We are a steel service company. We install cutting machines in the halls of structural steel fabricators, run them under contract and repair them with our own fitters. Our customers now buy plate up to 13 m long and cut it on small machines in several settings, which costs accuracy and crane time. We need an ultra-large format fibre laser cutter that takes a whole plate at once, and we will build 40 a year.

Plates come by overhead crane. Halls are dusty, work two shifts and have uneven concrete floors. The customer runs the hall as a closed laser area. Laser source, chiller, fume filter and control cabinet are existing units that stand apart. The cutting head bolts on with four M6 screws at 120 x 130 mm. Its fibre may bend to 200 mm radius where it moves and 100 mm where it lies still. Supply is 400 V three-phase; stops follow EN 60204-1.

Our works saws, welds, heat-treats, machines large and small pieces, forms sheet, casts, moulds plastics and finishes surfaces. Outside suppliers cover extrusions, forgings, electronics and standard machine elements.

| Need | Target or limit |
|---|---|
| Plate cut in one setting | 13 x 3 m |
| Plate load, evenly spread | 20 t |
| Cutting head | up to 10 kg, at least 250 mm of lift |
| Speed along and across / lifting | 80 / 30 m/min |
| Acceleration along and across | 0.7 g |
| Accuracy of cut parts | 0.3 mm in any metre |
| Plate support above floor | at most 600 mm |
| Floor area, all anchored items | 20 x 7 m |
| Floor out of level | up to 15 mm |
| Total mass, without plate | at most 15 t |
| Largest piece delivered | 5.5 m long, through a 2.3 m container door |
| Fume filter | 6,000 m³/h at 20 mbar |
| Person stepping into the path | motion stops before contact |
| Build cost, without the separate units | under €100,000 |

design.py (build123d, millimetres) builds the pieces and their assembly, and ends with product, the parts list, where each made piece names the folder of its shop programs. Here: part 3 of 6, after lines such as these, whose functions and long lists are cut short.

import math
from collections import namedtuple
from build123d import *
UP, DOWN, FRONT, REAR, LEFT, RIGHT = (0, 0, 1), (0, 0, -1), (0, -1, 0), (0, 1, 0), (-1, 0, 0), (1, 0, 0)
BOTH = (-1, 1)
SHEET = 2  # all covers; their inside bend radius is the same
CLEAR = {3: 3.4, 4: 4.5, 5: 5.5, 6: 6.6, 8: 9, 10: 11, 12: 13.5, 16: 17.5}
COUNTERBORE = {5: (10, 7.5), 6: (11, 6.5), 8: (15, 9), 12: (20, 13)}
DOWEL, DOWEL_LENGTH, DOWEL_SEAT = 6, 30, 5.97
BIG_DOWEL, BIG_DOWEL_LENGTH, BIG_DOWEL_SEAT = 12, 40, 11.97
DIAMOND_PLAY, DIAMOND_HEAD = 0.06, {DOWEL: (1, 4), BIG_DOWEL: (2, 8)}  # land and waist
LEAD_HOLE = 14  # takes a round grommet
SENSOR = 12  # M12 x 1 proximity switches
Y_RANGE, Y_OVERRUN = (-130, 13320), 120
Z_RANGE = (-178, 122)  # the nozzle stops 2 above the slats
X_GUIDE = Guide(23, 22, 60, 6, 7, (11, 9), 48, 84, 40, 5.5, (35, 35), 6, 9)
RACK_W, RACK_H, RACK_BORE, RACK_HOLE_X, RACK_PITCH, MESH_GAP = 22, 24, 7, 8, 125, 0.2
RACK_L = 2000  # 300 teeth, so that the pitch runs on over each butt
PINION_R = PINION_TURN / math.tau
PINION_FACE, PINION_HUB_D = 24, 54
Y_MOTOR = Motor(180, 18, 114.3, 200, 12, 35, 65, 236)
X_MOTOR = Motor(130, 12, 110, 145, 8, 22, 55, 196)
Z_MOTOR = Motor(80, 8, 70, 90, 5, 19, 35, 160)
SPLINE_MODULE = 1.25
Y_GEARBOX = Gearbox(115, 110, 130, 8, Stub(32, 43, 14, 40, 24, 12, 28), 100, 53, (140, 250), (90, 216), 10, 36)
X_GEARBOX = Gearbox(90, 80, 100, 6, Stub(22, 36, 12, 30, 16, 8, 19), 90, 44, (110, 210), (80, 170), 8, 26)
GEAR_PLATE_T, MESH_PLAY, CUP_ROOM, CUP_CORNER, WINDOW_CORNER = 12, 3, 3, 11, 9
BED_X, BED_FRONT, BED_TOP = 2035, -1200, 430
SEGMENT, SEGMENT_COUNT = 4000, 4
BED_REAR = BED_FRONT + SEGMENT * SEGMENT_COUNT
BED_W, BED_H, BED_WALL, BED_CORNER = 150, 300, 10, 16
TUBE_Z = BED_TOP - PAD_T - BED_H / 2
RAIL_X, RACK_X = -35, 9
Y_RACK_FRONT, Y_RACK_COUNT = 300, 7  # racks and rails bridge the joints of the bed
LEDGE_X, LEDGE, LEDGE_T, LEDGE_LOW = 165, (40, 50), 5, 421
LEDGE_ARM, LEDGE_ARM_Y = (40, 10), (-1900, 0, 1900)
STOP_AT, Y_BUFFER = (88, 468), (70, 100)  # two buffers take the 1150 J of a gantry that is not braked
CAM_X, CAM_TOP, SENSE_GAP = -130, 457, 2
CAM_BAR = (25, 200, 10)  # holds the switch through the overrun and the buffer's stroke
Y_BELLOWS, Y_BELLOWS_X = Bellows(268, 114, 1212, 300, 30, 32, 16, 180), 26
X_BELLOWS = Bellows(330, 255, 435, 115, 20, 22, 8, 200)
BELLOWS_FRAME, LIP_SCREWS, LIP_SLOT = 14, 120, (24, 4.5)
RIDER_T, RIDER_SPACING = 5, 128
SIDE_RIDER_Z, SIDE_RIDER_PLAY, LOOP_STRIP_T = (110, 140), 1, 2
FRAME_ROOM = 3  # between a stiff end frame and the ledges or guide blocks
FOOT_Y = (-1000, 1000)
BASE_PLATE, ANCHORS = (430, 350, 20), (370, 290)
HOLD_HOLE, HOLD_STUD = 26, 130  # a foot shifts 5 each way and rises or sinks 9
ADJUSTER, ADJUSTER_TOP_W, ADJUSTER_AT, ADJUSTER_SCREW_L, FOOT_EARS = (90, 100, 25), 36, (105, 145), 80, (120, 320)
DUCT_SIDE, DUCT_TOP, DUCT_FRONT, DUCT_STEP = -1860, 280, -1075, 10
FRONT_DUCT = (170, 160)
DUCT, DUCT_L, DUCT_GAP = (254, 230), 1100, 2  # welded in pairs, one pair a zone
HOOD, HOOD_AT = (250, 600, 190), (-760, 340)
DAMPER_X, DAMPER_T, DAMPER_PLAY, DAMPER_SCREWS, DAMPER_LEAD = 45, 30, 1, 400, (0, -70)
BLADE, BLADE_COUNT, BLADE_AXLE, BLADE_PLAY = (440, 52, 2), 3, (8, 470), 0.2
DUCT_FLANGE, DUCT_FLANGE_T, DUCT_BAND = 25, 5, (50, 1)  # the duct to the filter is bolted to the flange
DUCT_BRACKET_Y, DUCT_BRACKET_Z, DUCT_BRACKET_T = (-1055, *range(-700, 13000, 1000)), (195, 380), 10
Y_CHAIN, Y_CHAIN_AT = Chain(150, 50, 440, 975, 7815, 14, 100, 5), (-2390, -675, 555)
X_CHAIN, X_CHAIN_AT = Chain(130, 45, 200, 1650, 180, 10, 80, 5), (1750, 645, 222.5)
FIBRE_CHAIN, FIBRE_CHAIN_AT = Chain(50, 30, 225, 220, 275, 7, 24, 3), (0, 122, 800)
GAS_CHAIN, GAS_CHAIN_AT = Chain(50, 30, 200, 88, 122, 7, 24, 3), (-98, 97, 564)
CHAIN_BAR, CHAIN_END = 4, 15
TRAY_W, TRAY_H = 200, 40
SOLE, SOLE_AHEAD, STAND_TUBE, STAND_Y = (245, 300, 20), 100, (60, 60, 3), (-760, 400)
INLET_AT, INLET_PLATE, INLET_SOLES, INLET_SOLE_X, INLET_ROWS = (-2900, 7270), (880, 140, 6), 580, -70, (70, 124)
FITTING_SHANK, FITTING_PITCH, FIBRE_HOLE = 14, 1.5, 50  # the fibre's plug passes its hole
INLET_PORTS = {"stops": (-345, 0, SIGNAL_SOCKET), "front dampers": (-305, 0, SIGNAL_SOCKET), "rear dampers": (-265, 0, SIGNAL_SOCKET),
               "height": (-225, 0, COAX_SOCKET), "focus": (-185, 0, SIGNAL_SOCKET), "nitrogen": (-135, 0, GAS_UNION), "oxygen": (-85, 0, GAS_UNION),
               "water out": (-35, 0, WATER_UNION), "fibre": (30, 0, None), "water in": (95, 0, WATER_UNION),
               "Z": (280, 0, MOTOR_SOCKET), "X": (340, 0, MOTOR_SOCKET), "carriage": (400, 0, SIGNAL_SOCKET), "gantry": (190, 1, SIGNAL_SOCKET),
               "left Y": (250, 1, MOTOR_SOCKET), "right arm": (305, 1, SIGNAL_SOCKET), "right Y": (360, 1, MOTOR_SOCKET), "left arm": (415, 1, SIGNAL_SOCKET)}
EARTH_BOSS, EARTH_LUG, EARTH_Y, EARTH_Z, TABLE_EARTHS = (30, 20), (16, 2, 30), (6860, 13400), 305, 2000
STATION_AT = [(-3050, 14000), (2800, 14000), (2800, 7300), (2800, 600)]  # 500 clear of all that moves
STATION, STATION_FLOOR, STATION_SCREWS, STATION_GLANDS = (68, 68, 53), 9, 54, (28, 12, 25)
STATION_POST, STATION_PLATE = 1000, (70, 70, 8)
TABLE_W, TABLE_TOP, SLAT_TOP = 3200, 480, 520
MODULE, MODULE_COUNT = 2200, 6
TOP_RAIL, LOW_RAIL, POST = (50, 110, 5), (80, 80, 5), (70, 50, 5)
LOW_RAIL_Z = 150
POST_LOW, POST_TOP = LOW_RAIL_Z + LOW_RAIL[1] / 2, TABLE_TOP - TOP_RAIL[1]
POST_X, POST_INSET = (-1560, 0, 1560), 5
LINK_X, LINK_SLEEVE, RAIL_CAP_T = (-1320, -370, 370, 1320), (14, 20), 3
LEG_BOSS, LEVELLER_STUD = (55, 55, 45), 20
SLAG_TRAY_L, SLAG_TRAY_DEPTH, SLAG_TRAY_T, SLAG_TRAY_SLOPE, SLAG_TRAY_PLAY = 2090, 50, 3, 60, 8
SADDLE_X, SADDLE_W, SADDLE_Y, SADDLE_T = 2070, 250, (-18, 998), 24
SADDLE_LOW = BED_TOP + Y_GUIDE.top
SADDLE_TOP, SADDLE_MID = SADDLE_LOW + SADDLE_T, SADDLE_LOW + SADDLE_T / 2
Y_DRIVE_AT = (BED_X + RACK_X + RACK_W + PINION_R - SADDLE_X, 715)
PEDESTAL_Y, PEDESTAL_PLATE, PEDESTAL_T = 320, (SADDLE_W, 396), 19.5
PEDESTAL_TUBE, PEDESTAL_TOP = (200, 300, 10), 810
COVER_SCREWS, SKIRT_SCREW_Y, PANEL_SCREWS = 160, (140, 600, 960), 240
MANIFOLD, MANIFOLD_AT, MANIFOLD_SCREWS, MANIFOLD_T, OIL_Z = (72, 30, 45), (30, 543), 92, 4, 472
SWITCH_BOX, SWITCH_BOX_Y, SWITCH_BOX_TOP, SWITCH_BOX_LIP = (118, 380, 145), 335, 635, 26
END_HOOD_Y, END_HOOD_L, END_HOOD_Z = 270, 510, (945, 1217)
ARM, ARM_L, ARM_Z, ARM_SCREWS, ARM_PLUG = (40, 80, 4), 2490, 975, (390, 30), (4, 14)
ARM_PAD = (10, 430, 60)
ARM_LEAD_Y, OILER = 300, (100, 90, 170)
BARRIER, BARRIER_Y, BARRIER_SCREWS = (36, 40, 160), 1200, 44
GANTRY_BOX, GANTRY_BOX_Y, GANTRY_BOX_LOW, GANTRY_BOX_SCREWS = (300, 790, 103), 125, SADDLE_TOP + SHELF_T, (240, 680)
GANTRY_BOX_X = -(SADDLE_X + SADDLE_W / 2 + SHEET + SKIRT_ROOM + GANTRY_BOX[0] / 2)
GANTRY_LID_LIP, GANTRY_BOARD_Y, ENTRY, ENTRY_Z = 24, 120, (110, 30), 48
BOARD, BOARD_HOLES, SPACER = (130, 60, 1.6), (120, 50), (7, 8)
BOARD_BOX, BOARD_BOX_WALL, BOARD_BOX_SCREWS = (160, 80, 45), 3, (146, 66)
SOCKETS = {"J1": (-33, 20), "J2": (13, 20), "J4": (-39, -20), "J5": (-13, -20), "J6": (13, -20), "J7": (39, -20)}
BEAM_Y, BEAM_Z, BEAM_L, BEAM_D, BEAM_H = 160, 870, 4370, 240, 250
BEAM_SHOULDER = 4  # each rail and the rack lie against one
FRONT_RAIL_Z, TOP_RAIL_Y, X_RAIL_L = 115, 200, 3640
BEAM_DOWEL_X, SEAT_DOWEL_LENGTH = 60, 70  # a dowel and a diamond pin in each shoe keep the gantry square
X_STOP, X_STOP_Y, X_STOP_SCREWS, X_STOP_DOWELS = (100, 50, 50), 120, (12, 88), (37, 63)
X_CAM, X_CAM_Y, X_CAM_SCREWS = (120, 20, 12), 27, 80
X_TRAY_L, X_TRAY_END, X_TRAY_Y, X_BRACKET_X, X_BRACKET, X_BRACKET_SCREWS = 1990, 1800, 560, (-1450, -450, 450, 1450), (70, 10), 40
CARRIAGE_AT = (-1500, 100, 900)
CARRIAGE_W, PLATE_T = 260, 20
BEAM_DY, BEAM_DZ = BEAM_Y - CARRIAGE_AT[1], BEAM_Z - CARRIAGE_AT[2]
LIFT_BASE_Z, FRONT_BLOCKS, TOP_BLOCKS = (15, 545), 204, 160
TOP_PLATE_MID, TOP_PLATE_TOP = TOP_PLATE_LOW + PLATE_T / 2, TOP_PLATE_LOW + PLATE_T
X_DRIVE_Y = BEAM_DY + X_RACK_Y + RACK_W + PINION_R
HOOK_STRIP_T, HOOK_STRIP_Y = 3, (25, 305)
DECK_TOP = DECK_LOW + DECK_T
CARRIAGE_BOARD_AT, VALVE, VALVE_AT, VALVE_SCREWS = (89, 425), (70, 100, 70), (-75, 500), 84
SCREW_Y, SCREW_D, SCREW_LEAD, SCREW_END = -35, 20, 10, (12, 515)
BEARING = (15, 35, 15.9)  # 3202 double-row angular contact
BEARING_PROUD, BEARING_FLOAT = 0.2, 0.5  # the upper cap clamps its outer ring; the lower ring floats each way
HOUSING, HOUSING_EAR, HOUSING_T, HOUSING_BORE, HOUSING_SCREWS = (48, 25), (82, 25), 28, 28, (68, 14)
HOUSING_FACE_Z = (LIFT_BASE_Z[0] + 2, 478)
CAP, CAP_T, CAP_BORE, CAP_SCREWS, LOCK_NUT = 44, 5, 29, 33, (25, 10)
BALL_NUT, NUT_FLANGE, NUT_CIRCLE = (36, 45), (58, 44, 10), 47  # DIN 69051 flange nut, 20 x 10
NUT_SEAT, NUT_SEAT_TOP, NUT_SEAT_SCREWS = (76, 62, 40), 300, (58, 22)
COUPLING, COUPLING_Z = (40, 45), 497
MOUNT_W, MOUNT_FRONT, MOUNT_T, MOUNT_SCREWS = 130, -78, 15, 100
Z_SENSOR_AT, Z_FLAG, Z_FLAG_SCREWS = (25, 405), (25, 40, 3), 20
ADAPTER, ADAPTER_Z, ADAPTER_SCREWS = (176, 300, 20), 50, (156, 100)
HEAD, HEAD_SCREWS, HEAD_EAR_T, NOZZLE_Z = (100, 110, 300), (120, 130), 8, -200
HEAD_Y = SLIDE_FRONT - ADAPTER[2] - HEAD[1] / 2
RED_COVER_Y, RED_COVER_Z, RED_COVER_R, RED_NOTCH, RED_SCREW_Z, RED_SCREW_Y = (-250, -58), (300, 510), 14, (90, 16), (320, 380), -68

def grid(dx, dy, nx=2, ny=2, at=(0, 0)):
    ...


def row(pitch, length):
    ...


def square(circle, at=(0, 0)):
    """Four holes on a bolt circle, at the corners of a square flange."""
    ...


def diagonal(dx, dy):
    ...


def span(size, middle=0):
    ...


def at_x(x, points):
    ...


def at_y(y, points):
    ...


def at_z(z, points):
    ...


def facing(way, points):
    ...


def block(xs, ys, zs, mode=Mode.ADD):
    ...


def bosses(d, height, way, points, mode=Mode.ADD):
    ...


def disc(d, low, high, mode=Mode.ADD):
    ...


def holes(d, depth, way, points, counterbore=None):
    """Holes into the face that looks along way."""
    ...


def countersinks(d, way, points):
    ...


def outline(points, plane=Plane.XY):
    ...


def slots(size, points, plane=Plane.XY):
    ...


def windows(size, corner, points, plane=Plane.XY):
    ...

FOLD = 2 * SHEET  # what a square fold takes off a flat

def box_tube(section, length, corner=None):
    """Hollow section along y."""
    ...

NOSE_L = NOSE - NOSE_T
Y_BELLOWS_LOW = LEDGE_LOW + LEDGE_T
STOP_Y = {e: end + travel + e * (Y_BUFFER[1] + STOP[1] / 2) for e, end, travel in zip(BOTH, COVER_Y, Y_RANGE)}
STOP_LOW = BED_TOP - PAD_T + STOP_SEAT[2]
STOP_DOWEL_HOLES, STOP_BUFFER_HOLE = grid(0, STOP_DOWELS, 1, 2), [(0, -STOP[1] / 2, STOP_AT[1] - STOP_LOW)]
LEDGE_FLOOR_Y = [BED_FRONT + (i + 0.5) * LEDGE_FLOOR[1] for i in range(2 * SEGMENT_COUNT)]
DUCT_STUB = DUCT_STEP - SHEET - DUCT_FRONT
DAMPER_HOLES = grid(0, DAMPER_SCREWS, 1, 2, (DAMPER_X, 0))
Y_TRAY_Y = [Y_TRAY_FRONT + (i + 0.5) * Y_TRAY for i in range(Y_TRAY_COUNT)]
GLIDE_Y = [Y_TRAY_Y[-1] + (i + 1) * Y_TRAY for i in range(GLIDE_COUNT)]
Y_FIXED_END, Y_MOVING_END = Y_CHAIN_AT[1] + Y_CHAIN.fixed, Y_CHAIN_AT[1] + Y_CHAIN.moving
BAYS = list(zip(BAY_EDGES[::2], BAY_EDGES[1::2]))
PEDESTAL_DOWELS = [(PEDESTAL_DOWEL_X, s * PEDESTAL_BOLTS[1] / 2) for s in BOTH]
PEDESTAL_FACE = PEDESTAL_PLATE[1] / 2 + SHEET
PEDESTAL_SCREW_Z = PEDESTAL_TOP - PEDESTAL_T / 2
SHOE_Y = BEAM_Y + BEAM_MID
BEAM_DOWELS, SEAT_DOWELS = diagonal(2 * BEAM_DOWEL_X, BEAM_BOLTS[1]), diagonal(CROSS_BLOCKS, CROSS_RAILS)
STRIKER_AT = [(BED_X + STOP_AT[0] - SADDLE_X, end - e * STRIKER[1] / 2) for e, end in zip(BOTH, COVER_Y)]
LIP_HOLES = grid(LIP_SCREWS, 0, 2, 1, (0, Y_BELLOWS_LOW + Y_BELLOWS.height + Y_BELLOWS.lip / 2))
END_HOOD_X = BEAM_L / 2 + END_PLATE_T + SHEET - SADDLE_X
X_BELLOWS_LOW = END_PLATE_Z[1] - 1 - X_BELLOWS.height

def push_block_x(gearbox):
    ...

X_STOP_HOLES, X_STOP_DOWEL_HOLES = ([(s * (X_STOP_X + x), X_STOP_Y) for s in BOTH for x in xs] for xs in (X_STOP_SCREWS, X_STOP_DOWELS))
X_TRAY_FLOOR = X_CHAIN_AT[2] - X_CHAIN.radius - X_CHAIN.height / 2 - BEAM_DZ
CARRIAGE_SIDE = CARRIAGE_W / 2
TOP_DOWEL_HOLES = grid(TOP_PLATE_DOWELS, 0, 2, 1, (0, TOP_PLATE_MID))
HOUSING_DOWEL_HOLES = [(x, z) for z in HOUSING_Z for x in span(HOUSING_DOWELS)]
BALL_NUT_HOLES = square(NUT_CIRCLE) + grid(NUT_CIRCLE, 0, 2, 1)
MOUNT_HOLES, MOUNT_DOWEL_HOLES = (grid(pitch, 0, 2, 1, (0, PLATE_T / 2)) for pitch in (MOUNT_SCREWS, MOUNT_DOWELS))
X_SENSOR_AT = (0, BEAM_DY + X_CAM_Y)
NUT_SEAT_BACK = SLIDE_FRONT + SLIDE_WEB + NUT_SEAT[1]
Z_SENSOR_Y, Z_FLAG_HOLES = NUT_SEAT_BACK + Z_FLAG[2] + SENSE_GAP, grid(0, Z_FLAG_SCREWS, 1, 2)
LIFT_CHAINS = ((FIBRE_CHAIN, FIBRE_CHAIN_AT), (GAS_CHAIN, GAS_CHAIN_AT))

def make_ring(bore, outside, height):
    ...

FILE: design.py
def make_diamond_pin(d, length):
    """A round shank, and a head that bears on two lands only; its waist lies along x."""
    (land, waist), head = DIAMOND_HEAD[d], d - DIAMOND_PLAY
    reach = math.sqrt(head ** 2 - land ** 2) / 2
    half = [(land / 2, -d), (land / 2, -reach), (waist / 2, 0), (land / 2, reach), (land / 2, d)]
    with BuildPart() as pin:
        disc(head, length / 2, length)
        chamfer(pin.edges().sort_by(Axis.Z)[-1], d / 10)
        extrude(outline(half + [(-x, -y) for x, y in half]), length, dir=UP, mode=Mode.INTERSECT)
        disc(d, 0, length / 2)
        chamfer(pin.edges().sort_by(Axis.Z)[0], d / 10)
    return pin.part


def make_thumb_screw():
    with BuildPart() as screw:
        block(span(28), span(5), (3, 14))
        fillet(screw.edges().filter_by(Axis.Y), 4)
        disc(12, 0, 10)
        disc(4, -8, 0)
    return screw.part


def make_anchor():
    """Stud, washer and nut; the part in the concrete is left off."""
    with BuildPart() as anchor:
        disc(16, -BASE_PLATE[2], 24)
        disc(30, 0, 3)
        with BuildSketch(Plane.XY.offset(3)):
            RegularPolygon(12, 6, major_radius=False)
        extrude(amount=14)
    return anchor.part


def make_hold_down_stud():
    with BuildPart() as stud:
        disc(16, 0, HOLD_STUD)
    return stud.part


def make_levelling_foot():
    with BuildPart() as foot:
        revolve(outline([(0, 0), (30, 0), (30, 8), (16, 18), (0, 18)], Plane.XZ), Axis.Z)
        disc(LEVELLER_STUD, 18, 102)
        with BuildSketch(Plane.XY.offset(18)):
            RegularPolygon(12, 6, major_radius=False)
        extrude(amount=14)
    return foot.part


def make_buffer(size, stud, stud_length):
    with BuildPart() as buffer:
        disc(size[0], 0, size[1])
        fillet(buffer.edges().sort_by(Axis.Z)[-1], size[0] / 8)
        disc(stud, -stud_length, 0)
    return buffer.part


# Guides and drives

def make_rail(guide, length):
    """Along y, standing on z = 0."""
    with BuildPart() as rail:
        extrude(rail_section(guide, 0), length / 2, both=True)
        holes(guide.bore, guide.height, UP, [(0, y, guide.height) for y in row(guide.pitch, length)], guide.sink)
    return rail.part


def rail_section(guide, play):
    side, h = guide.width / 2 + play, guide.height
    half = [(side, 0), (side, 0.3 * h), (side - 0.12 * h, 0.42 * h), (side - 0.12 * h, 0.58 * h), (side, 0.7 * h), (side, h + play)]
    return outline(half + [(-x, z) for x, z in half[::-1]], Plane.XZ)


def make_guide_block(guide):
    with BuildPart() as runner:
        block(span(guide.block_w), span(0.72 * guide.block_l), (guide.gap, guide.top))
        block(span(guide.block_w - 2), span(guide.block_l), (guide.gap, guide.top - 2))  # end caps and wipers
        extrude(rail_section(guide, 0.03), guide.block_l, both=True, mode=Mode.SUBTRACT)
        holes(guide.tap, guide.tap_depth, UP, at_z(guide.top, grid(*guide.holes)))
    return runner.part


def make_rack():
    """Along y, its back on x = 0."""
    with BuildPart() as rack:
        block((0, RACK_W - MESH_GAP), span(RACK_L), (0, RACK_H))
        holes(RACK_BORE, RACK_H, UP, [(RACK_HOLE_X, y, RACK_H) for y in row(RACK_PITCH, RACK_L)], COUNTERBORE[6])
    return rack.part


def splines(stub):
    """At the shaft's shoulder; the flanks are drawn straight."""
    with BuildSketch(Plane.XY.offset(-stub.shoulder)) as section:
        Circle(stub.d / 2 - SPLINE_MODULE)
        with PolarLocations(stub.d / 2 - SPLINE_MODULE, stub.teeth):
            Rectangle(2 * SPLINE_MODULE, 1.5 * SPLINE_MODULE)
    return section.sketch


def make_pinion(gearbox):
    """Splines carry the torque; a centre screw draws the hub onto the shaft's shoulder against the thrust of the teeth."""
    stub, low = gearbox.stub, -gearbox.reach
    with BuildPart() as pinion:
        disc(2 * PINION_R, low, low + PINION_FACE)
        disc(PINION_HUB_D, low, -stub.shoulder)
        extrude(splines(stub), stub.shoulder - stub.end - 1, mode=Mode.SUBTRACT)
        holes(CLEAR[stub.screw], gearbox.reach, DOWN, [(0, 0, low)])
        countersinks(2.24 * stub.screw, DOWN, [(0, 0, low)])  # ISO 10642
    return pinion.part


CARRIER_Z, HUB_WALL, COLLAR_WALL, COLLAR_H, PILOT_H, RUNNING = (20, 34), 5, 13, 14, 4, 0.06


def make_gearbox_housing(gearbox, motor):
    top, nose = gearbox.height, 2 - gearbox.stub.shoulder
    with BuildPart() as housing:
        disc(gearbox.pilot - 0.04, nose, 0)
        disc(gearbox.flange - 3, 0, top)
        for size, low, high in ((gearbox.flange, 0, 16), (motor.flange, top - 22, top)):
            with BuildSketch(Plane.XY.offset(low)):
                RectangleRounded(size, size, 8)
            extrude(amount=high - low)
        disc(gearbox.stub.shoulder_d + RUNNING, nose, top, Mode.SUBTRACT)
        disc(0.7 * gearbox.flange + RUNNING, CARRIER_Z[0] - RUNNING, CARRIER_Z[1] + RUNNING, Mode.SUBTRACT)
        disc(motor.shaft + 2 * HUB_WALL + RUNNING, CARRIER_Z[1], top, Mode.SUBTRACT)
        disc(motor.shaft + 2 * COLLAR_WALL + 8, top - 1.5 * COLLAR_H - 1, top, Mode.SUBTRACT)
        holes(11, motor.flange, REAR, [clamp_screw_at(gearbox, motor)])
        disc(motor.pilot, top - PILOT_H - 1, top, Mode.SUBTRACT)
        holes(gearbox.screw, 16, DOWN, at_z(0, square(gearbox.circle)))
        holes(motor.screw, 22, UP, at_z(top, square(motor.circle)))
    return housing.part


def make_gearbox_output(gearbox):
    """Planet carrier and splined shaft."""
    stub = gearbox.stub
    with BuildPart() as shaft:
        extrude(splines(stub), stub.shoulder - stub.end)
        disc(stub.shoulder_d, -stub.shoulder, CARRIER_Z[0])
        disc(0.7 * gearbox.flange, *CARRIER_Z)
        holes(stub.screw, stub.screw_depth, DOWN, [(0, 0, -stub.end)])
    return shaft.part


def clamp_screw_at(gearbox, motor):
    return motor.shaft / 2 + 5, -6, gearbox.height - COLLAR_H


def make_gearbox_input(gearbox, motor):
    """Sun gear with its slit clamping collar."""
    x, y, z = clamp_screw_at(gearbox, motor)
    with BuildPart() as hub:
        disc(motor.shaft + 2 * HUB_WALL, CARRIER_Z[1] + 0.5, z)
        disc(motor.shaft + 2 * COLLAR_WALL, *span(COLLAR_H, z))
        disc(motor.shaft, gearbox.height - motor.shaft_l, gearbox.height, Mode.SUBTRACT)
        block((0, gearbox.flange), span(1.5), (z - 2 * COLLAR_H, gearbox.height), Mode.SUBTRACT)
        holes(9, gearbox.flange, REAR, [(x, y, z)])
        holes(CLEAR[5], gearbox.flange, REAR, [(x, 0, z)])
        holes(5, gearbox.flange, FRONT, [(x, 0, z)])
    return hub.part


ENCODER_H, SOCKET_L = 36, 22


def motor_socket(motor):
    return 0.36 * motor.flange + SOCKET_L, 0, motor.length - ENCODER_H / 2


def make_motor_stator(motor):
    """Flange, finned frame, encoder cap and the socket of the hybrid cable."""
    frame = motor.length - ENCODER_H
    with BuildPart() as stator:
        with BuildSketch():
            RectangleRounded(motor.flange, motor.flange, 0.06 * motor.flange)
        extrude(amount=frame)
        with BuildSketch(Plane.XY.offset(motor.flange_t)):
            with GridLocations(motor.flange, motor.flange, 2, 2):
                Rectangle(0.42 * motor.flange, 0.42 * motor.flange)
            with PolarLocations(motor.flange / 2, 4):
                with GridLocations(0, 0.11 * motor.flange, 1, 4):
                    Rectangle(0.08 * motor.flange, 0.04 * motor.flange)
        extrude(amount=frame, mode=Mode.SUBTRACT)
        disc(0.72 * motor.flange, frame, motor.length)
        disc(motor.pilot - 0.04, -PILOT_H, 0)
        bosses(26, SOCKET_L + 6, LEFT, [motor_socket(motor)])
        disc(motor.shaft + RUNNING, -PILOT_H, frame + 10, Mode.SUBTRACT)
        disc(0.48 * motor.flange + 1, 20 - RUNNING, frame - 20 + RUNNING, Mode.SUBTRACT)
        holes(CLEAR[motor.screw], motor.flange_t, DOWN, at_z(0, square(motor.circle)))
    return stator.part


def make_motor_rotor(motor):
    frame = motor.length - ENCODER_H
    with BuildPart() as rotor:
        disc(motor.shaft, -motor.shaft_l, frame + 8)
        disc(0.48 * motor.flange, 20, frame - 20)
    return rotor.part


JOURNAL_Z = (HOUSING_FACE_Z[0] - LOCK_NUT[1] - 3, HOUSING_FACE_Z[1] + LOCK_NUT[1] + 3)


def make_ball_screw():
    with BuildPart() as screw:
        disc(SCREW_D, HOUSING_FACE_Z[0] + BEARING[2], HOUSING_FACE_Z[1] - BEARING[2])
        disc(BEARING[0], *JOURNAL_Z)
        disc(SCREW_END[0], JOURNAL_Z[1], SCREW_END[1])
    return screw.part


def make_ball_nut():
    across, flats, t = NUT_FLANGE
    with BuildPart() as nut:
        disc(across, 0, t)
        block(span(across), span(flats), (0, t), Mode.INTERSECT)
        disc(BALL_NUT[0] - 0.04, -BALL_NUT[1], 0)
        disc(SCREW_D + RUNNING, -BALL_NUT[1], t, Mode.SUBTRACT)
        holes(CLEAR[6], t, UP, at_z(t, BALL_NUT_HOLES))
    return nut.part


def make_bearing_inner():
    with BuildPart() as ring:
        disc(21.4, 0, BEARING[2])
        disc(26, 3, BEARING[2] - 3)  # the two rows of balls
        disc(BEARING[0], 0, BEARING[2], Mode.SUBTRACT)
    return ring.part


def make_bearing_outer():
    with BuildPart() as ring:
        disc(BEARING[1], 0, BEARING[2])
        disc(23, 0, BEARING[2], Mode.SUBTRACT)
        disc(26 + RUNNING, 3 - RUNNING / 2, BEARING[2] - 3 + RUNNING / 2, Mode.SUBTRACT)
    return ring.part


def make_lock_nut():
    with BuildPart() as nut:
        disc(21, 0, CAP_T)
        with BuildSketch(Plane.XY.offset(CAP_T)):
            RegularPolygon(LOCK_NUT[0] / 2, 6)
        extrude(amount=LOCK_NUT[1] - CAP_T)
        disc(BEARING[0], 0, LOCK_NUT[1], Mode.SUBTRACT)
    return nut.part


def make_coupling():
    """Each hub has a slit and a clamping screw."""
    across, length = COUPLING
    with BuildPart() as coupling:
        disc(across - 8, 0, length)
        disc(across, 0, 18)
        disc(across, length - 18, length)
        disc(SCREW_END[0], 0, length, Mode.SUBTRACT)
        disc(Z_MOTOR.shaft, 20, length, Mode.SUBTRACT)
    return coupling.part


# Cutting head, along its beam axis; z = 0 is the middle of its body

HEAD_TOP, HEAD_PORT_H, FIBRE_PLUG_H = HEAD[2] / 2, 18, 120
WATER_PORTS, SIDE_PORTS = [(-12, 38), (12, 38)], [(-15, 100), (12, 100), (38, 100)]
NOZZLE_TIP = NOZZLE_Z - ADAPTER_Z


def make_head_body():
    width, depth, height = HEAD
    with BuildPart() as body:
        Box(width, depth, height)
        chamfer(body.edges().filter_by(Axis.Z).group_by(Axis.Y)[0], 8)
        for x, z in grid(*HEAD_SCREWS):
            block(span(22, x), (depth / 2 - HEAD_EAR_T, depth / 2), span(26, z))
        holes(CLEAR[6], HEAD_EAR_T, REAR, at_y(depth / 2, grid(*HEAD_SCREWS)))
        for z, high in ((115, 30), (-30, 30), (-70, 24)):  # drawers of the collimator window, focus lens and cover glass
            block(span(width - 24), (-depth / 2 - 3, 0), span(high, z))
            bosses(8, 7, FRONT, at_y(-depth / 2, grid(56, 0, 2, 1, (0, z))))
        block(span(24, -18), (-depth / 2, 3 - depth / 2), span(20, -112), Mode.SUBTRACT)  # status lamps
        block((0, width / 2 + 14), span(50, -18), span(56, -5))  # focus motor
        bosses(14, 16, RIGHT, at_x(width / 2, [(-25, 115), (-25, -115)]))
        bosses(14, HEAD_PORT_H, UP, at_z(HEAD_TOP, WATER_PORTS))
        bosses(14, HEAD_PORT_H, LEFT, at_x(-width / 2, SIDE_PORTS))  # cutting gas, focus motor, height sensor
        disc(46, HEAD_TOP, HEAD_TOP + 60)
        disc(28, HEAD_TOP, HEAD_TOP + FIBRE_PLUG_H)
        revolve(outline([(0, -HEAD_TOP), (40, -HEAD_TOP), (40, -HEAD_TOP - 35), (21, NOZZLE_TIP + 40), (21, NOZZLE_TIP + 30), (0, NOZZLE_TIP + 30)], Plane.XZ), Axis.Z)
    return body.part


def make_ceramic_ring():
    return make_ring(11, 32, 12)


def make_nozzle():
    with BuildPart() as nozzle:
        revolve(outline([(1, 0), (3, 0), (14, 12), (14, 18), (5.5, 18)], Plane.XZ), Axis.Z)
    return nozzle.part


# Chains, bellows, sensors and fittings

def make_chain_end(chain, flush=False):
    """The end link, which is screwed down; the chain goes on from it toward -x."""
    with BuildPart() as link:
        block((-chain.link, 0), span(chain.height), span(chain.width))
        block((-chain.link, 0), span(chain.height - 2 * CHAIN_BAR), span(chain.width - 2 * chain.side), Mode.SUBTRACT)
        holes(CLEAR[chain.screw], chain.height, REAR, chain_screws(chain, 1))
        if flush:
            countersinks(2.24 * chain.screw, REAR, chain_screws(chain, 1))  # ISO 10642: the upper run glides over the heads
    return link.part


def chain_screws(chain, face):
    return [(-CHAIN_END, face * chain.height / 2, s * (chain.width - chain.side) / 2) for s in BOTH]

def bellows(pack):
    """Pleats along +y from the end frame, drawn back into a pack; the free frame has a lip."""
    step = (pack.length - 2 * BELLOWS_FRAME) / pack.pleats / 2
    folds = [(0, 0), *[(BELLOWS_FRAME + i * step, pack.pleat * (i % 2)) for i in range(2 * pack.pleats + 1)], (pack.length, 0)]
    with BuildPart() as cover:
        for y, inset in folds:
            with BuildSketch(Plane.XZ.offset(-y)):
                Rectangle(pack.width - 2 * inset, pack.height - inset, align=(Align.CENTER, Align.MIN))
        loft(ruled=True)
        block(span(pack.width - 2 * pack.wall), (0, pack.length), (0, pack.height - pack.wall), Mode.SUBTRACT)
        block(span(pack.width), (pack.length - SHEET, pack.length), (pack.height, pack.height + pack.lip))
        holes(6, BELLOWS_FRAME, FRONT, bellows_screws(pack))
    return cover.part


def make_y_bellows():
    """Both legs slide on ledges; the end frames stand clear of them."""
    pack = Y_BELLOWS
    with BuildPart() as cover:
        add(bellows(pack))
        with BuildSketch(Plane.XZ.offset(-BELLOWS_FRAME), Plane.XZ.offset(-pack.length)):
            Rectangle(pack.width, 2 * FRAME_ROOM)
            with Locations(*grid(pack.width, 0, 2, 1)):
                Rectangle(2 * FRAME_ROOM, 2 * LEDGE[1])
        extrude(amount=BELLOWS_FRAME, mode=Mode.SUBTRACT)
        extrude(slots(LIP_SLOT, [(x, z - Y_BELLOWS_LOW) for x, z in LIP_HOLES], Plane.XZ.offset(-pack.length)), SHEET, mode=Mode.SUBTRACT)
    return cover.part


def make_x_bellows():
    """Tongues of its stiffeners ride on the beam's two shoulders and along its flanks. The free frame carries the loop strip, and is recessed over the front block's end."""
    pack = X_BELLOWS
    recess = (FRONT_BLOCKS + X_GUIDE.block_l) / 2 - CARRIAGE_SIDE - HOOK_STRIP_T - LOOP_STRIP_T + FRAME_ROOM
    recess_w, recess_h = BEAM_D + 2 * (X_GUIDE.top + FRAME_ROOM), BEAM_Z + FRONT_RAIL_Z + X_GUIDE.block_w / 2 + FRAME_ROOM - X_BELLOWS_LOW
    with BuildPart() as cover:
        add(bellows(pack))
        for x in span(RIDER_SPACING):
            block(span(RIDER_T, x), (0, pack.length), (BEAM_Z + BEAM_H + BEAM_SHOULDER - X_BELLOWS_LOW, pack.height - pack.wall))
        for s in BOTH:
            block((s * (BEAM_D / 2 + SIDE_RIDER_PLAY), s * (pack.width / 2 - pack.wall)), (0, pack.length), SIDE_RIDER_Z)
        block(span(pack.width), (pack.length, pack.length + LOOP_STRIP_T), (pack.height - pack.wall, pack.height))
        block(span(recess_w), (pack.length - recess, pack.length), (0, recess_h), Mode.SUBTRACT)
    return cover.part


def make_hook_strip():
    with BuildPart() as strip:
        block(span(HOOK_STRIP_T), HOOK_STRIP_Y, (-X_BELLOWS.wall, 0))
    return strip.part


def bellows_screws(pack):
    return at_y(0, grid(pack.screws, 0, 2, 1, (0, pack.height - pack.wall / 2)))


def make_duct_band():
    width, t = DUCT_BAND
    return box_tube((DUCT[0] + 2 * t, DUCT[1] + 2 * t, t), width, FOLD + t)


DAMPER_H = HOOD[2] - SHEET - DAMPER_PLAY
BLADE_AT = grid(0, BLADE[1], 1, BLADE_COUNT, (DAMPER_X, -DAMPER_H / 2))


def make_damper():
    """A frame that hangs from z = 0 in the hood, with its actuator. The lip seal round its rim is left off."""
    length, (window, pitch, _) = HOOD[1] - 2 * (SHEET + DAMPER_PLAY), BLADE
    with BuildPart() as damper:
        block(span(DAMPER_T, DAMPER_X), span(length), (-DAMPER_H, 0))
        fillet(damper.edges().filter_by(Axis.X).group_by(Axis.Z)[-1], SHEET)
        block(span(DAMPER_T, DAMPER_X), span(window), span(BLADE_COUNT * pitch, -DAMPER_H / 2), Mode.SUBTRACT)
        bosses(BLADE_AXLE[0] + RUNNING, BLADE_AXLE[1], REAR, at_y(-BLADE_AXLE[1] / 2, BLADE_AT), Mode.SUBTRACT)
        block((DAMPER_LEAD[0] - 20, DAMPER_X - DAMPER_T / 2), (window / 2 + 5, length / 2 - 10), span(60, DAMPER_LEAD[1] + SHEET))
        holes(12, length, REAR, [(DAMPER_LEAD[0], length / 2, DAMPER_LEAD[1] + SHEET)])  # the bus lead is pierced here
        holes(5, 12, UP, at_z(0, DAMPER_HOLES))
    return damper.part


def make_damper_blade():
    """Its edge seals are left off."""
    length, pitch, t = BLADE
    with BuildPart() as blade:
        Box(t, length - 2 * BLADE_PLAY, pitch - 1)
        bosses(*BLADE_AXLE, REAR, [(0, -BLADE_AXLE[1] / 2, 0)])
    return blade.part


SENSOR_L = 62


def make_proximity_switch():
    with BuildPart() as switch:
        disc(SENSOR, 0, SENSOR_L - 8)
        disc(9, 0, SENSOR_L)
    return switch.part


def make_light_barrier():
    """Its back lies on x = 0, and it looks along -x."""
    depth, width, height = BARRIER
    with BuildPart() as barrier:
        block((-depth, 0), span(width), span(height))
        fillet(barrier.edges().filter_by(Axis.Z), 5)
        holes(16, 2, LEFT, at_x(-depth, grid(0, 55, 1, 3)))
        holes(CLEAR[4], depth, LEFT, at_x(-depth, grid(0, BARRIER_SCREWS, 1, 2)), (8, 6))
        bosses(14, 8, UP, [(-depth / 2, 0, height / 2)])
    return barrier.part


def make_arm_plug():
    """Its three ribs stand 0.5 oversize; they are drawn pressed flat."""
    (width, height, wall), (t, depth) = ARM, ARM_PLUG
    with BuildPart() as plug:
        with BuildSketch(Plane.XZ):
            RectangleRounded(width, height, 1.6 * wall)
        extrude(amount=-t)
        with BuildSketch(Plane.XZ):
            RectangleRounded(width - 2 * wall, height - 2 * wall, wall)
            Rectangle(width - 2 * wall - 3, height - 4 * wall, mode=Mode.SUBTRACT)
        extrude(amount=depth)
    return plug.part


def make_button_box():
    """It holds the button's collar and two contact blocks; a lead enters and leaves by the glands."""
    (width, depth, height), (spacing, gland, z) = STATION, STATION_GLANDS
    with BuildPart() as box:
        extrude(windows((width, depth), 5, [(0, 0)]), height)
        holes(22.3, 45, UP, [(0, 0, height)])  # IEC 60947-5-1, 22 mm
        bosses(15, gland, REAR, at_y(depth / 2, grid(spacing, 0, 2, 1, (0, z))))
        holes(CLEAR[4], height, UP, at_z(height, diagonal(STATION_SCREWS, STATION_SCREWS)), (8, height - STATION_FLOOR))
    return box.part


def make_stop_button():
    with BuildPart() as button:
        disc(22, -24, 14)
        disc(30, 0, 8)
        disc(40, 14, 28)
        fillet(button.edges().sort_by(Axis.Z)[-1], 7)
    return button.part


def make_board_box():
    (length, width, height), wall = BOARD_BOX, BOARD_BOX_WALL
    with BuildPart() as box:
        extrude(windows((length, width), 6, [(0, 0)]), height - wall)
        block(span(length - 2 * wall), span(width - 2 * wall), (wall, height), Mode.SUBTRACT)
        bosses(12, height - wall, UP, at_z(0, grid(*BOARD_BOX_SCREWS)))
        holes(4, 12, UP, at_z(height - wall, grid(*BOARD_BOX_SCREWS)))
        holes(CLEAR[3], wall, DOWN, at_z(0, grid(*BOARD_HOLES)))
    return box.part


def make_board_box_lid():
    """Each lead passes through a seal above its socket."""
    with BuildPart() as lid:
        extrude(windows(BOARD_BOX[:2], 6, [(0, 0)]), -BOARD_BOX_WALL)
        holes(CLEAR[4], BOARD_BOX_WALL, UP, at_z(0, grid(*BOARD_BOX_SCREWS)))
        holes(LEAD_HOLE, BOARD_BOX_WALL, UP, at_z(0, SOCKETS.values()))
    return lid.part


def make_oiler():
    width, depth, height = OILER
    with BuildPart() as oiler:
        block(span(COVER_SCREWS + 20), (0, 5), span(30))
        block(span(width), (0, depth), (-20, height - 100))
        bosses(depth - 10, 80, DOWN, [(0, depth / 2, -20)])
        holes(CLEAR[5], 5, FRONT, at_y(0, grid(COVER_SCREWS, 0, 2, 1)))
    return oiler.part


def make_oil_manifold():
    """It hangs through the saddle; three outlets feed the blocks, and the spout wets the rack."""
    width, depth, height = MANIFOLD
    with BuildPart() as manifold:
        block(span(MANIFOLD_SCREWS + 14), span(depth), (0, MANIFOLD_T))
        block(span(width), span(depth), (-height, 0))
        bosses(4, 7, DOWN, [(3 - width / 2, 0, -height)])
        holes(CLEAR[5], MANIFOLD_T, DOWN, at_z(0, grid(MANIFOLD_SCREWS, 0, 2, 1)))
    return manifold.part


def make_gas_valve():
    width, length, height = VALVE
    with BuildPart() as valve:
        block(span(width), span(length), (0, 6))
        block(span(width), span(length - 36), (0, 40))
        bosses(28, height, UP, at_z(0, grid(36, 0, 2, 1)))
        holes(CLEAR[5], 6, DOWN, at_z(0, grid(0, VALVE_SCREWS, 1, 2)))
    return valve.part


def make_earth_lug():
    across, t, reach = EARTH_LUG
    with BuildPart() as lug:
        disc(across, 0, t)
        block((0, reach), span(10), (0, t))
        bosses(9, 16, LEFT, [(reach, 0, 5)])
        disc(8.4, 0, t, Mode.SUBTRACT)
    return lug.part


def make_fitting(kind):
    """A socket or hose union that screws into the inlet plate; its contacts and cones are left off."""
    with BuildPart() as fitting:
        with BuildSketch():
            RegularPolygon(kind.across / 2, 6, major_radius=False)
        extrude(amount=6)
        disc(kind.thread, -FITTING_SHANK, kind.length)
        holes(kind.bore, kind.length - 4, UP, [(0, 0, kind.length)])
    return fitting.part


def make_round_grommet(wall, bore=9, hole=LEAD_HOLE):
    with BuildPart() as grommet:
        disc(hole, *span(wall))
        for s in BOTH:
            disc(hole + 2, *span(2, s * (wall / 2 + 1)))
        if bore:
            disc(bore, *span(wall + 4), Mode.SUBTRACT)
    return grommet.part


def make_grommet():
    with BuildPart() as grommet:
        extrude(slots(ENTRY, [(0, 0)], Plane.XZ), SHEET / 2, both=True)
        for s in BOTH:
            extrude(slots((ENTRY[0] + 2, ENTRY[1] + 2), [(0, 0)], Plane.XZ.offset(s * SHEET / 2)), s * 2)
        extrude(slots((ENTRY[0] - 8, ENTRY[1] - 8), [(0, 0)], Plane.XZ), 2 * SHEET, both=True, mode=Mode.SUBTRACT)
    return grommet.part


# Places

HALF_TURN, ACROSS, ON_END, OVER = Rot(0, 0, 180), Rot(0, 0, -90), Rot(90, 0, 0), Rot(0, 180, 0)
Pins = namedtuple("Pins", "round diamond")


def at(points, turn=Rot(0, 0, 0)):
    return [Pos(*p) * turn for p in points]


def within(frames, places):
    return [frame * place for frame in frames for place in places]


def pair(x, y, z, left=Rot(0, 0, 0), turn=Rot(0, 0, 0)):
    """A place on each saddle; the left copy is turned so that it mirrors the right one."""
    return [Pos(-SADDLE_X - x, y, z) * left * turn, Pos(SADDLE_X + x, y, z) * turn]


def pairs(way, points, sides=BOTH):
    return [place for s in sides for place in facing((s * way[0], *way[1:]), [(s * (SADDLE_X + x), y, z) for x, y, z in points])]


def outward(s):
    return HALF_TURN if s < 0 else Rot(0, 0, 0)


def flanks(x, points):
    """Screws in both sides of the carriage."""
    return within(CARRIAGE, facing(LEFT, at_x(-x, points)) + facing(RIGHT, at_x(x, points)))


def pinned(frames, way, points):
    """The points come in pairs: the places of the round dowels, and of the diamond pins, whose waists point at them."""
    diamonds = [Plane(origin=b, x_dir=Vector(a) - Vector(b), z_dir=way).location for a, b in zip(points[::2], points[1::2])]
    return Pins(within(frames, facing(way, points[::2])), within(frames, diamonds))


def chain_ends(loop, chain):
    """The fixed and the moving end link."""
    return within(loop, [Pos(chain.fixed, -chain.radius, 0), Pos(chain.moving, chain.radius, 0)])


def link_screws(links, chain, face):
    return within(links, facing((0, face, 0), chain_screws(chain, face)))


def tray_nuts(links, chain):
    return within(link_screws(links[:1], chain, -1), [Pos(0, 0, SHEET)])


def seals(*sockets):
    """Above these sockets of the gantry's and the carriage's board."""
    return [lid * Pos(*SOCKETS[name], -BOARD_BOX_WALL / 2) for lid, names in zip(BOARD_LIDS, sockets) for name in names]


SEGMENT_Y = [BED_FRONT + (i + 0.5) * SEGMENT for i in range(SEGMENT_COUNT)]
SEGMENTS = [Pos(s * BED_X, y, 0) * outward(s) for s in BOTH for y in SEGMENT_Y]
JOINTS = at([(s * BED_X, y + SEGMENT / 2, TUBE_Z) for s in BOTH for y in SEGMENT_Y[:-1]], ON_END)
ENDS = [(s, e, y) for s in BOTH for e, y in zip(BOTH, (BED_FRONT, BED_REAR))]
NOSES = [Pos(s * BED_X, y, 0) * outward(-e) for s, e, y in ENDS]
Y_PACKS = [Pos(s * (BED_X + Y_BELLOWS_X), y + e * NOSE_L, Y_BELLOWS_LOW) * outward(-e) for s, e, y in ENDS]
Y_RAILS = [Pos(s * (BED_X + RAIL_X), y + SEGMENT / 2, BED_TOP) for s in BOTH for y in SEGMENT_Y[:-1]]
Y_RACKS = [Pos(s * (BED_X + RACK_X), Y_RACK_FRONT + (i + 0.5) * RACK_L, BED_TOP) * outward(s) for s in BOTH for i in range(Y_RACK_COUNT)]
Y_STOPS = [Pos(s * (BED_X + STOP_AT[0]), STOP_Y[e], STOP_LOW) * outward(e) for s, e, _ in ENDS]
LEDGE_FLOORS = [p for y in LEDGE_FLOOR_Y for p in pair(BED_X - SADDLE_X, y, LEDGE_LOW - LEDGE_ARM[1] - SHEET / 2, OVER)]
Y_CAMS = [Pos(s * BED_X, SWITCH_BOX_Y + travel + e * (CAM_BAR[1] / 2 - Y_OVERRUN), 0) * outward(s) for s in BOTH for e, travel in zip(BOTH, Y_RANGE)]
FEET = at([(s * BED_X, y + dy, 0) for s in BOTH for y in SEGMENT_Y for dy in FOOT_Y])
ADJUSTERS = within(FEET, [Pos(s * ADJUSTER_AT[0], e * ADJUSTER_AT[1], BASE_PLATE[2]) * outward(s) for e in BOTH for s in BOTH])
MODULE_Y = [(i + 0.5) * MODULE for i in range(MODULE_COUNT)]
DUCTS = at([(DUCT_SIDE + DUCT[0] / 2, DUCT_STEP + y, DUCT_TOP - DUCT[1] / 2) for middle in MODULE_Y for y in span(DUCT_L, middle)])
FRONT_DUCTS = [Pos(DUCT_SIDE + FRONT_DUCT[0] / 2, DUCT_FRONT + DUCT_STUB / 2, DUCT_TOP - FRONT_DUCT[1] / 2)]
DUCT_BUTTS = within(DUCTS[1::2], [Pos(0, DUCT_L / 2, 0)])
DUCT_BRACKETS = at([(DUCT_SIDE, y, 0) for y in DUCT_BRACKET_Y])
DUCT_LUGS = within(DUCT_BRACKETS, [Pos(0, DUCT_BRACKET_T / 2, 0)])
HOOD_X, HOOD_Y = DUCT_SIDE + DUCT[0] - HOOD[0] / 2, [middle + y for middle in MODULE_Y for y in HOOD_AT]
HOODS = at([(HOOD_X, y, DUCT_TOP + HOOD[2]) for y in HOOD_Y])
DAMPERS = within(HOODS, [Pos(0, 0, -SHEET)])
BLADES = [damper * Pos(x, 0, z) * Rot(0, 90 * (y < MODULE), 0) for damper, y in zip(DAMPERS, HOOD_Y) for x, z in BLADE_AT]  # the first zone is open
STANDS = at([(Y_CHAIN_AT[0], y + dy, 0) for y in Y_TRAY_Y for dy in STAND_Y])
GLIDE_STANDS = at([(Y_CHAIN_AT[0], y - dy, 0) for y in GLIDE_Y for dy in STAND_Y], HALF_TURN)
INLET = [Pos(*INLET_AT, 0)]
STATIONS = [Pos(x, y, 0) * Rot(0, 0, math.copysign(90, x)) for x, y in STATION_AT]
STATION_Z = SOLE[2] + STATION_POST + STATION_PLATE[2]
BUTTON_BOXES = within(STATIONS, [Pos(0, 0, STATION_Z)])
SOLES = within(STANDS + GLIDE_STANDS + STATIONS, [Pos(0, -SOLE_AHEAD, 0)]) + within(INLET, at([(INLET_SOLE_X, y, 0) for y in span(INLET_SOLES)]))
MODULES = at([(0, y, 0) for y in MODULE_Y])
SLAG_TRAYS = [within(MODULES, [Pos(s * sum(bay) / 2, 0, POST_LOW - SLAG_TRAY_DEPTH) * outward(s) for s in BOTH]) for bay in BAYS]
LEGS = within(MODULES, at([(x, e * (MODULE - LOW_RAIL[0]) / 2, 0) for x in POST_X for e in BOTH]))
TOP_RAIL_Z, LEG_TOP = TABLE_TOP - TOP_RAIL[1] / 2, LOW_RAIL_Z - LOW_RAIL[1] / 2
LINKS = within(MODULES[1:], facing(FRONT, [(x, -MODULE / 2, TOP_RAIL_Z) for x in LINK_X]))
TABLE_EARTH_Y = [y for middle in MODULE_Y for y in span(TABLE_EARTHS, middle)]
EARTH_POINTS = [*[(s, INLET_AT[0] + s * INLET_PLATE[2] / 2, EARTH_Y[0], INLET_ROWS[1]) for s in BOTH], *[(s, s * BED_W / 2 - BED_X, y, EARTH_Z) for s, y in zip(BOTH, EARTH_Y)],
                *[(1, TABLE_W / 2, y, LOW_RAIL_Z) for y in TABLE_EARTH_Y[::-1]], (-1, BED_X - BED_W / 2, TABLE_EARTH_Y[0], EARTH_Z)]
EARTHS = [Plane(origin=(x + s * EARTH_BOSS[1], y, z), x_dir=DOWN, z_dir=(s, 0, 0)).location for s, x, y, z in EARTH_POINTS]
STRIKERS = pairs(UP, at_z(SADDLE_LOW, STRIKER_AT))
MANIFOLDS = pair(*MANIFOLD_AT, SADDLE_TOP, HALF_TURN)
OILERS = pair(0, PEDESTAL_Y + PEDESTAL_FACE, PEDESTAL_SCREW_Z)
PEDESTAL_FEET = pair(0, PEDESTAL_Y, SADDLE_TOP, HALF_TURN)
Y_DRIVE_Z = SADDLE_TOP + GEAR_PLATE_T - Y_GEARBOX.drop
Y_DRIVES = pair(*Y_DRIVE_AT, Y_DRIVE_Z, HALF_TURN)
Y_MOTORS = pair(*Y_DRIVE_AT, Y_DRIVE_Z + Y_GEARBOX.height, turn=HALF_TURN)
SEATS, SHOES = pair(0, SHOE_Y, PEDESTAL_TOP), pair(0, SHOE_Y, BEAM_Z)
END_HOODS = pair(END_HOOD_X, END_HOOD_Y, 0, HALF_TURN)
ARM_FACE_X = END_HOOD_X + ARM_PAD[0]
ARM_X = ARM_FACE_X + ARM[0] / 2
BARRIERS = within(END_HOODS, at([(ARM_PAD[0], s * BARRIER_Y, ARM_Z) for s in BOTH]))
GANTRY_BOXES = [Pos(GANTRY_BOX_X, GANTRY_BOX_Y, GANTRY_BOX_LOW)]
BEAM = [Pos(0, BEAM_Y, BEAM_Z)]
FRONT_RAIL = within(BEAM, [Pos(0, 0, FRONT_RAIL_Z) * ON_END * ACROSS])
TOP_RAIL_AT = within(BEAM, [Pos(0, TOP_RAIL_Y, BEAM_H) * ACROSS])
X_PACKS = [Pos(s * BEAM_L / 2, BEAM_Y + BEAM_D / 2, X_BELLOWS_LOW) * Rot(0, 0, 90 * s) for s in BOTH]
CARRIAGE = [Pos(*CARRIAGE_AT)]
X_DRIVE = within(CARRIAGE, [Pos(0, X_DRIVE_Y, TOP_PLATE_TOP + GEAR_PLATE_T - X_GEARBOX.drop) * Rot(0, 0, 90)])
X_MOTOR_AT = within(X_DRIVE, [Pos(0, 0, X_GEARBOX.height) * ACROSS])
Z_MOTOR_AT = within(CARRIAGE, [Pos(0, SCREW_Y, LIFT_BASE_Z[1] + MOUNT_T) * Rot(0, 0, 90)])
Y_PUSHERS = within(Y_DRIVES, [Pos(push_block_x(Y_GEARBOX), 0, Y_GEARBOX.drop - GEAR_PLATE_T)])
X_PUSHER = within(X_DRIVE, [Pos(push_block_x(X_GEARBOX), 0, X_GEARBOX.drop - GEAR_PLATE_T)])
BUFFER_PLATES = within(CARRIAGE, [Pos(s * CARRIAGE_SIDE, BEAM_DY + X_STOP_Y, TOP_PLATE_MID) * outward(s) for s in BOTH])
Y_STOP_PINS = pinned(Y_STOPS, UP, at_z(-BIG_DOWEL_LENGTH / 2, STOP_DOWEL_HOLES))
PEDESTAL_PINS = pinned(PEDESTAL_FEET, UP, at_z(-DOWEL_LENGTH / 2, PEDESTAL_DOWELS))
SEAT_PINS = pinned(SEATS[:1], UP, at_z((X_GUIDE.top - SEAT_DOWEL_LENGTH) / 2, SEAT_DOWELS))
BEAM_PINS = pinned(SHOES, UP, at_z(-BIG_DOWEL_LENGTH / 2, BEAM_DOWELS))
X_STOP_PINS = pinned(BEAM, UP, at_z(BEAM_H - BIG_DOWEL_LENGTH / 2, X_STOP_DOWEL_HOLES))
CARRIAGE_PINS = pinned(CARRIAGE, REAR, at_y(1, TOP_DOWEL_HOLES))
HOUSING_PINS = pinned(CARRIAGE, FRONT, at_y(PLATE_T - 1, HOUSING_DOWEL_HOLES))
MOUNT_PINS = pinned(CARRIAGE, UP, at_z(LIFT_BASE_Z[1] + MOUNT_T - DOWEL_LENGTH, MOUNT_DOWEL_HOLES))
SCREW_AXIS = within(CARRIAGE, [Pos(0, SCREW_Y, 0)])
HOUSINGS = within(SCREW_AXIS, [Pos(0, 0, HOUSING_FACE_Z[0]) * OVER, Pos(0, 0, HOUSING_FACE_Z[1])])
BEARING_CAPS = [HOUSINGS[0] * Pos(0, 0, BEARING_FLOAT), HOUSINGS[1]]
STOP_RING = HOUSING_FACE_Z[1] - HOUSING_T - NUT_SEAT_TOP - NUT_FLANGE[2] - Z_RANGE[1]
LOWER_STOP_RING = NUT_SEAT_TOP - BALL_NUT[1] + Z_RANGE[0] - HOUSING_FACE_Z[0] - HOUSING_T
BOARD_BOXES = within(GANTRY_BOXES, [Pos(0, GANTRY_BOARD_Y, SHEET)]) + within(CARRIAGE, [Pos(*CARRIAGE_BOARD_AT, DECK_TOP) * ACROSS])
BOARDS, BOARD_LIDS = (within(BOARD_BOXES, [Pos(0, 0, z)]) for z in (BOARD_BOX_WALL + SPACER[1], BOARD_BOX[2]))
Z_FLAG_AT = within(CARRIAGE, [Pos(Z_SENSOR_AT[0], NUT_SEAT_BACK, NUT_SEAT_TOP - NUT_SEAT[2] / 2) * Rot(-90, 0, 0)])
HEAD_AXIS = within(CARRIAGE, [Pos(0, HEAD_Y, ADAPTER_Z)])
Y_LOOP = [Plane(origin=Y_CHAIN_AT, x_dir=REAR, z_dir=RIGHT).location]
X_LOOP = within(CARRIAGE, [Plane(origin=X_CHAIN_AT, x_dir=LEFT, z_dir=REAR).location])
FIBRE_LOOP, GAS_LOOP = (within(CARRIAGE, [Plane(origin=middle, x_dir=DOWN, z_dir=LEFT).location]) for _, middle in LIFT_CHAINS)
Y_LINKS, X_LINKS, FIBRE_LINKS, GAS_LINKS = map(chain_ends, (Y_LOOP, X_LOOP, FIBRE_LOOP, GAS_LOOP), (Y_CHAIN, X_CHAIN, FIBRE_CHAIN, GAS_CHAIN))


# Leads, hoses and energy chains

CHAIN_BLACK, SERVO_LEAD, SIGNAL_LEAD = "#303030 plastic", "black rubber", "dark grey plastic"
TRUNK = {"carriage": 9, "X": 12, "Z": 11, "water in": 8, "fibre": 12, "water out": 8, "oxygen": 8, "nitrogen": 10, "focus": 7, "height": 5}
GANTRY_TRUNK = {"left arm": 6, "right Y": 15, "right arm": 6, "left Y": 15, "gantry": 9}
LAYER = 9  # in the Y chain the two trunks lie this far outside and inside its middle
SMALL_LEAD, FIBRE_LAID_R = 5, 100  # the fibre bears R100 where it lies still, and R200 where it flexes
# Ties hold the leads at each end link and every 300 between; each lead to a board ends in a keyed plug. Ties and plugs are left off
TRAY_Z = BEAM_Z + X_TRAY_FLOOR + X_CHAIN.height / 2
TRAY_FRONT, TRAY_LOW = BEAM_Y + X_TRAY_Y - TRAY_W / 2, TRAY_Z - 14
TRAY_LANES = {"right Y": TRAY_FRONT + 16, "right arm": TRAY_FRONT + 32, "limit": TRAY_FRONT + 39, "oiler": TRAY_FRONT + 46}
DECK_Z = DECK_TOP + X_CHAIN.height / 2
BEHIND_PEDESTAL = PEDESTAL_Y + PEDESTAL_FACE + 45


def cable(d, finish, *stretches):
    """Each stretch is (body, corners) or (body, corners, bend radius); the corners are rounded."""
    corners = [(body, Vector(p), radius[0] if radius else 3.6 * d) for body, points, *radius in stretches for p in points]
    ways = [(b[1] - a[1]).normalized() for a, b in zip(corners, corners[1:])]
    marks = []
    for (body, p, radius), before, after in zip(corners, ways[:1] + ways, ways + ways[-1:]):
        half = math.radians(before.get_angle(after)) / 2
        reach, sag = radius * math.tan(half), radius / math.cos(half) - radius
        bend = [(p - before * reach, before), (p + (after - before).normalized() * sag, (before + after).normalized()), (p + after * reach, after)] if reach > 3 else [(p, before)] if reach < 0.05 else [(p - before * 3, before), (p + after * 3, after)]
        marks += [[body, q, way] for q, way in bend if not marks or (q - marks[-1][1]).length > 1]
    return {"d": d, "finish": finish, "through": [[body, [round(v, 2) for v in q], [round(v, 3) for v in way]] for body, q, way in marks]}


def spots(frame, *points):
    return [(frame * Pos(*p)).position for p in points]


def carried(*points):
    return spots(CARRIAGE[0], *points)


def along_chain(loop, chain, fixed, moving, lane, inset=0, layer=0):
    r = chain.radius + layer
    start, *rest = spots(loop[0], (chain.fixed - inset, -r, lane), (-r, -r, lane), (-r, r, lane), (chain.moving - inset, r, lane))
    return [(fixed, [start]), (moving, rest, r)]


def chain_links(loop, chain, fixed, moving):
    count = 2 * round(chain.width / chain.height) - 1
    return [cable(chain.height, CHAIN_BLACK, *along_chain(loop, chain, fixed, moving, lane, chain.link)) for lane, _ in grid((chain.width - chain.height) / (count - 1), 0, count, 1)]


def lane(name):
    """Where a lead lies across its chain."""
    trunk = TRUNK if name in TRUNK else GANTRY_TRUNK
    widths, i = [d + 1 for d in trunk.values()], list(trunk).index(name)
    return sum(widths[:i]) + (widths[i] - sum(widths)) / 2


def from_inlet(name, run=70):
    y, tier, fitting = INLET_PORTS[name]
    back = FITTING_SHANK - INLET_PLATE[2] / 2
    return spots(INLET[0], (back if fitting else -back, y, INLET_ROWS[tier]), (back + run, y, INLET_ROWS[tier]))


def to_gantry(name, *onward):
    """From the inlet through the Y chain, and on in its lane through these points (y, z)."""
    x, layer, radius = Y_CHAIN_AT[0] - lane(name), LAYER if name in TRUNK else -LAYER, [FIBRE_LAID_R] * (name == "fibre")
    low, high = span(2 * (Y_CHAIN.radius + layer), Y_CHAIN_AT[2])
    return [("frame", [*from_inlet(name), (x, Y_FIXED_END + 110 - lane(name), low)], *radius), *along_chain(Y_LOOP, Y_CHAIN, "frame", "gantry", -lane(name), layer=layer),
            ("gantry", at_x(x, [(Y_MOVING_END + 60, high), *onward]), *radius)]


def to_tray(name, y, z=TRAY_LOW):
    return to_gantry(name, (Y_MOVING_END + 200, z), (y, z))


def out_of_tray(name, z):
    return at_y(TRAY_LANES[name], [(X_TRAY_END - 160, TRAY_LOW), (X_TRAY_END + 40, z)])


def to_deck(name, x, radius=40):
    y = X_CHAIN_AT[1] + lane(name)
    return [*to_tray(name, CARRIAGE_AT[1] + y, TRAY_Z), *along_chain(X_LOOP, X_CHAIN, "gantry", "carriage", lane(name)), ("carriage", carried((x, y, DECK_Z)), radius)]


def plug(board, socket, rise):
    """The corner above a board's socket, and the plug in the socket."""
    return spots(BOARDS[board], (*SOCKETS[socket], rise), (*SOCKETS[socket], BOARD[2] + 3))

def servo_cables():
    left, right = (spots(frame, motor_socket(Y_MOTOR))[0] for frame in Y_MOTORS)
    cross, lift = spots(X_MOTOR_AT[0], motor_socket(X_MOTOR))[0], spots(Z_MOTOR_AT[0], motor_socket(Z_MOTOR))[0]
    return [cable(GANTRY_TRUNK["left Y"], SERVO_LEAD, *to_gantry("left Y", (BEHIND_PEDESTAL, left.Z), (left.Y, left.Z)), ("gantry", [left])),
            cable(GANTRY_TRUNK["right Y"], SERVO_LEAD, *to_tray("right Y", TRAY_LANES["right Y"]), ("gantry", [(X_TRAY_END + 50, TRAY_LANES["right Y"], TRAY_LOW), right - (70, 0, 0), right])),
            cable(TRUNK["X"], SERVO_LEAD, *to_deck("X", 40), ("carriage", carried((40, 548, DECK_Z), (51, 430, 534), (51, 310, 534), (115, 250, 534)) + [cross + (46, 0, 0), cross])),
            cable(TRUNK["Z"], SERVO_LEAD, *to_deck("Z", 27), ("carriage", carried((27, 548, DECK_Z), (39, 400, 585), (39, 260, 585), (0, 160, 585), (0, 65, 585)) + [lift + (0, 49, 0), lift]))]


def head_cables():
    runs, front = [], FIBRE_CHAIN_AT[1] - FIBRE_CHAIN.radius
    ends = {"fibre": (0, 0, HEAD_TOP + FIBRE_PLUG_H), "water out": (*WATER_PORTS[0], HEAD_TOP + HEAD_PORT_H), "water in": (*WATER_PORTS[1], HEAD_TOP + HEAD_PORT_H)}
    for name, (x, y, z) in ends.items():
        runs.append(cable(TRUNK[name], "yellow plastic" if name == "fibre" else "blue plastic", *to_deck(name, x, FIBRE_LAID_R - x), ("carriage", carried((x, FIBRE_CHAIN_AT[1] + FIBRE_CHAIN.radius, DECK_Z)), FIBRE_LAID_R),
                          *along_chain(FIBRE_LOOP, FIBRE_CHAIN, "carriage", "slide", -x), ("slide", carried((x, front, RED_COVER_Z[1])) + spots(HEAD_AXIS[0], (x, y, z + 50), (x, y, z)), 200)))
    for name, s in (("oxygen", 1), ("nitrogen", -1)):
        runs.append(cable(TRUNK[name], SIGNAL_LEAD, *to_deck(name, VALVE_AT[0] + s * 18), ("carriage", carried((VALVE_AT[0] + s * 18, VALVE_AT[1] + 32, DECK_Z)))))
    lines = (("nitrogen", VALVE_AT[0] - 18, 7, 3, 0), ("focus", -116, 15, 13, 4), ("height", -124, 7, 13, -4))
    for (name, deck_x, rise, across, layer), (y, z) in zip(lines, SIDE_PORTS):
        x, low, (front, rear) = GAS_CHAIN_AT[0] - across, DECK_TOP + rise, span(2 * (GAS_CHAIN.radius + layer), GAS_CHAIN_AT[1])
        start = to_deck(name, deck_x) if layer else [("carriage", carried((deck_x, VALVE_AT[1] - 32, DECK_Z)))]
        runs.append(cable(TRUNK[name], SIGNAL_LEAD, *start, ("carriage", carried((deck_x, 440, DECK_Z), (deck_x, 400, low), (x, 350, low), (x, rear, low)), 3.3 * TRUNK[name]),
                          *along_chain(GAS_LOOP, GAS_CHAIN, "carriage", "slide", across, layer=layer),
                          ("slide", carried((x, front, RED_COVER_Z[0] + 40)) + spots(HEAD_AXIS[0], (x, y, z + 70), (x, y, z), (-HEAD[0] / 2 - HEAD_PORT_H, y, z)), 3.15 * TRUNK[name])))
    return runs


def carriage_leads():
    x_tail, z_tail = BEAM_DZ + BEAM_H + X_CAM[2] + SENSE_GAP + SENSOR_L, Z_SENSOR_Y + SENSOR_L
    (x, y), (zx, zz) = X_SENSOR_AT, Z_SENSOR_AT
    return [cable(TRUNK["carriage"], SIGNAL_LEAD, *to_deck("carriage", 66, 32), ("carriage", carried((66, 535, DECK_Z), (66, 535, 500)) + plug(1, "J1", 89), 30)),
            cable(SMALL_LEAD, SIGNAL_LEAD, ("carriage", carried((x, y, x_tail), (x, y, 340), (85, y, 340), (85, 258, 340), (85, 258, 471)) + plug(1, "J7", 60))),
            cable(SMALL_LEAD, SIGNAL_LEAD, ("carriage", carried((zx, z_tail, zz), (zx, 85, zz), (98, 85, zz), (98, 240, zz), (98, 330, 486)) + plug(1, "J6", 75))),
            cable(SMALL_LEAD, SIGNAL_LEAD, ("carriage", carried((VALVE_AT[0] + 18, VALVE_AT[1], DECK_TOP + VALVE[2]), (VALVE_AT[0] + 18, VALVE_AT[1], 561)) + plug(1, "J2", 150)))]
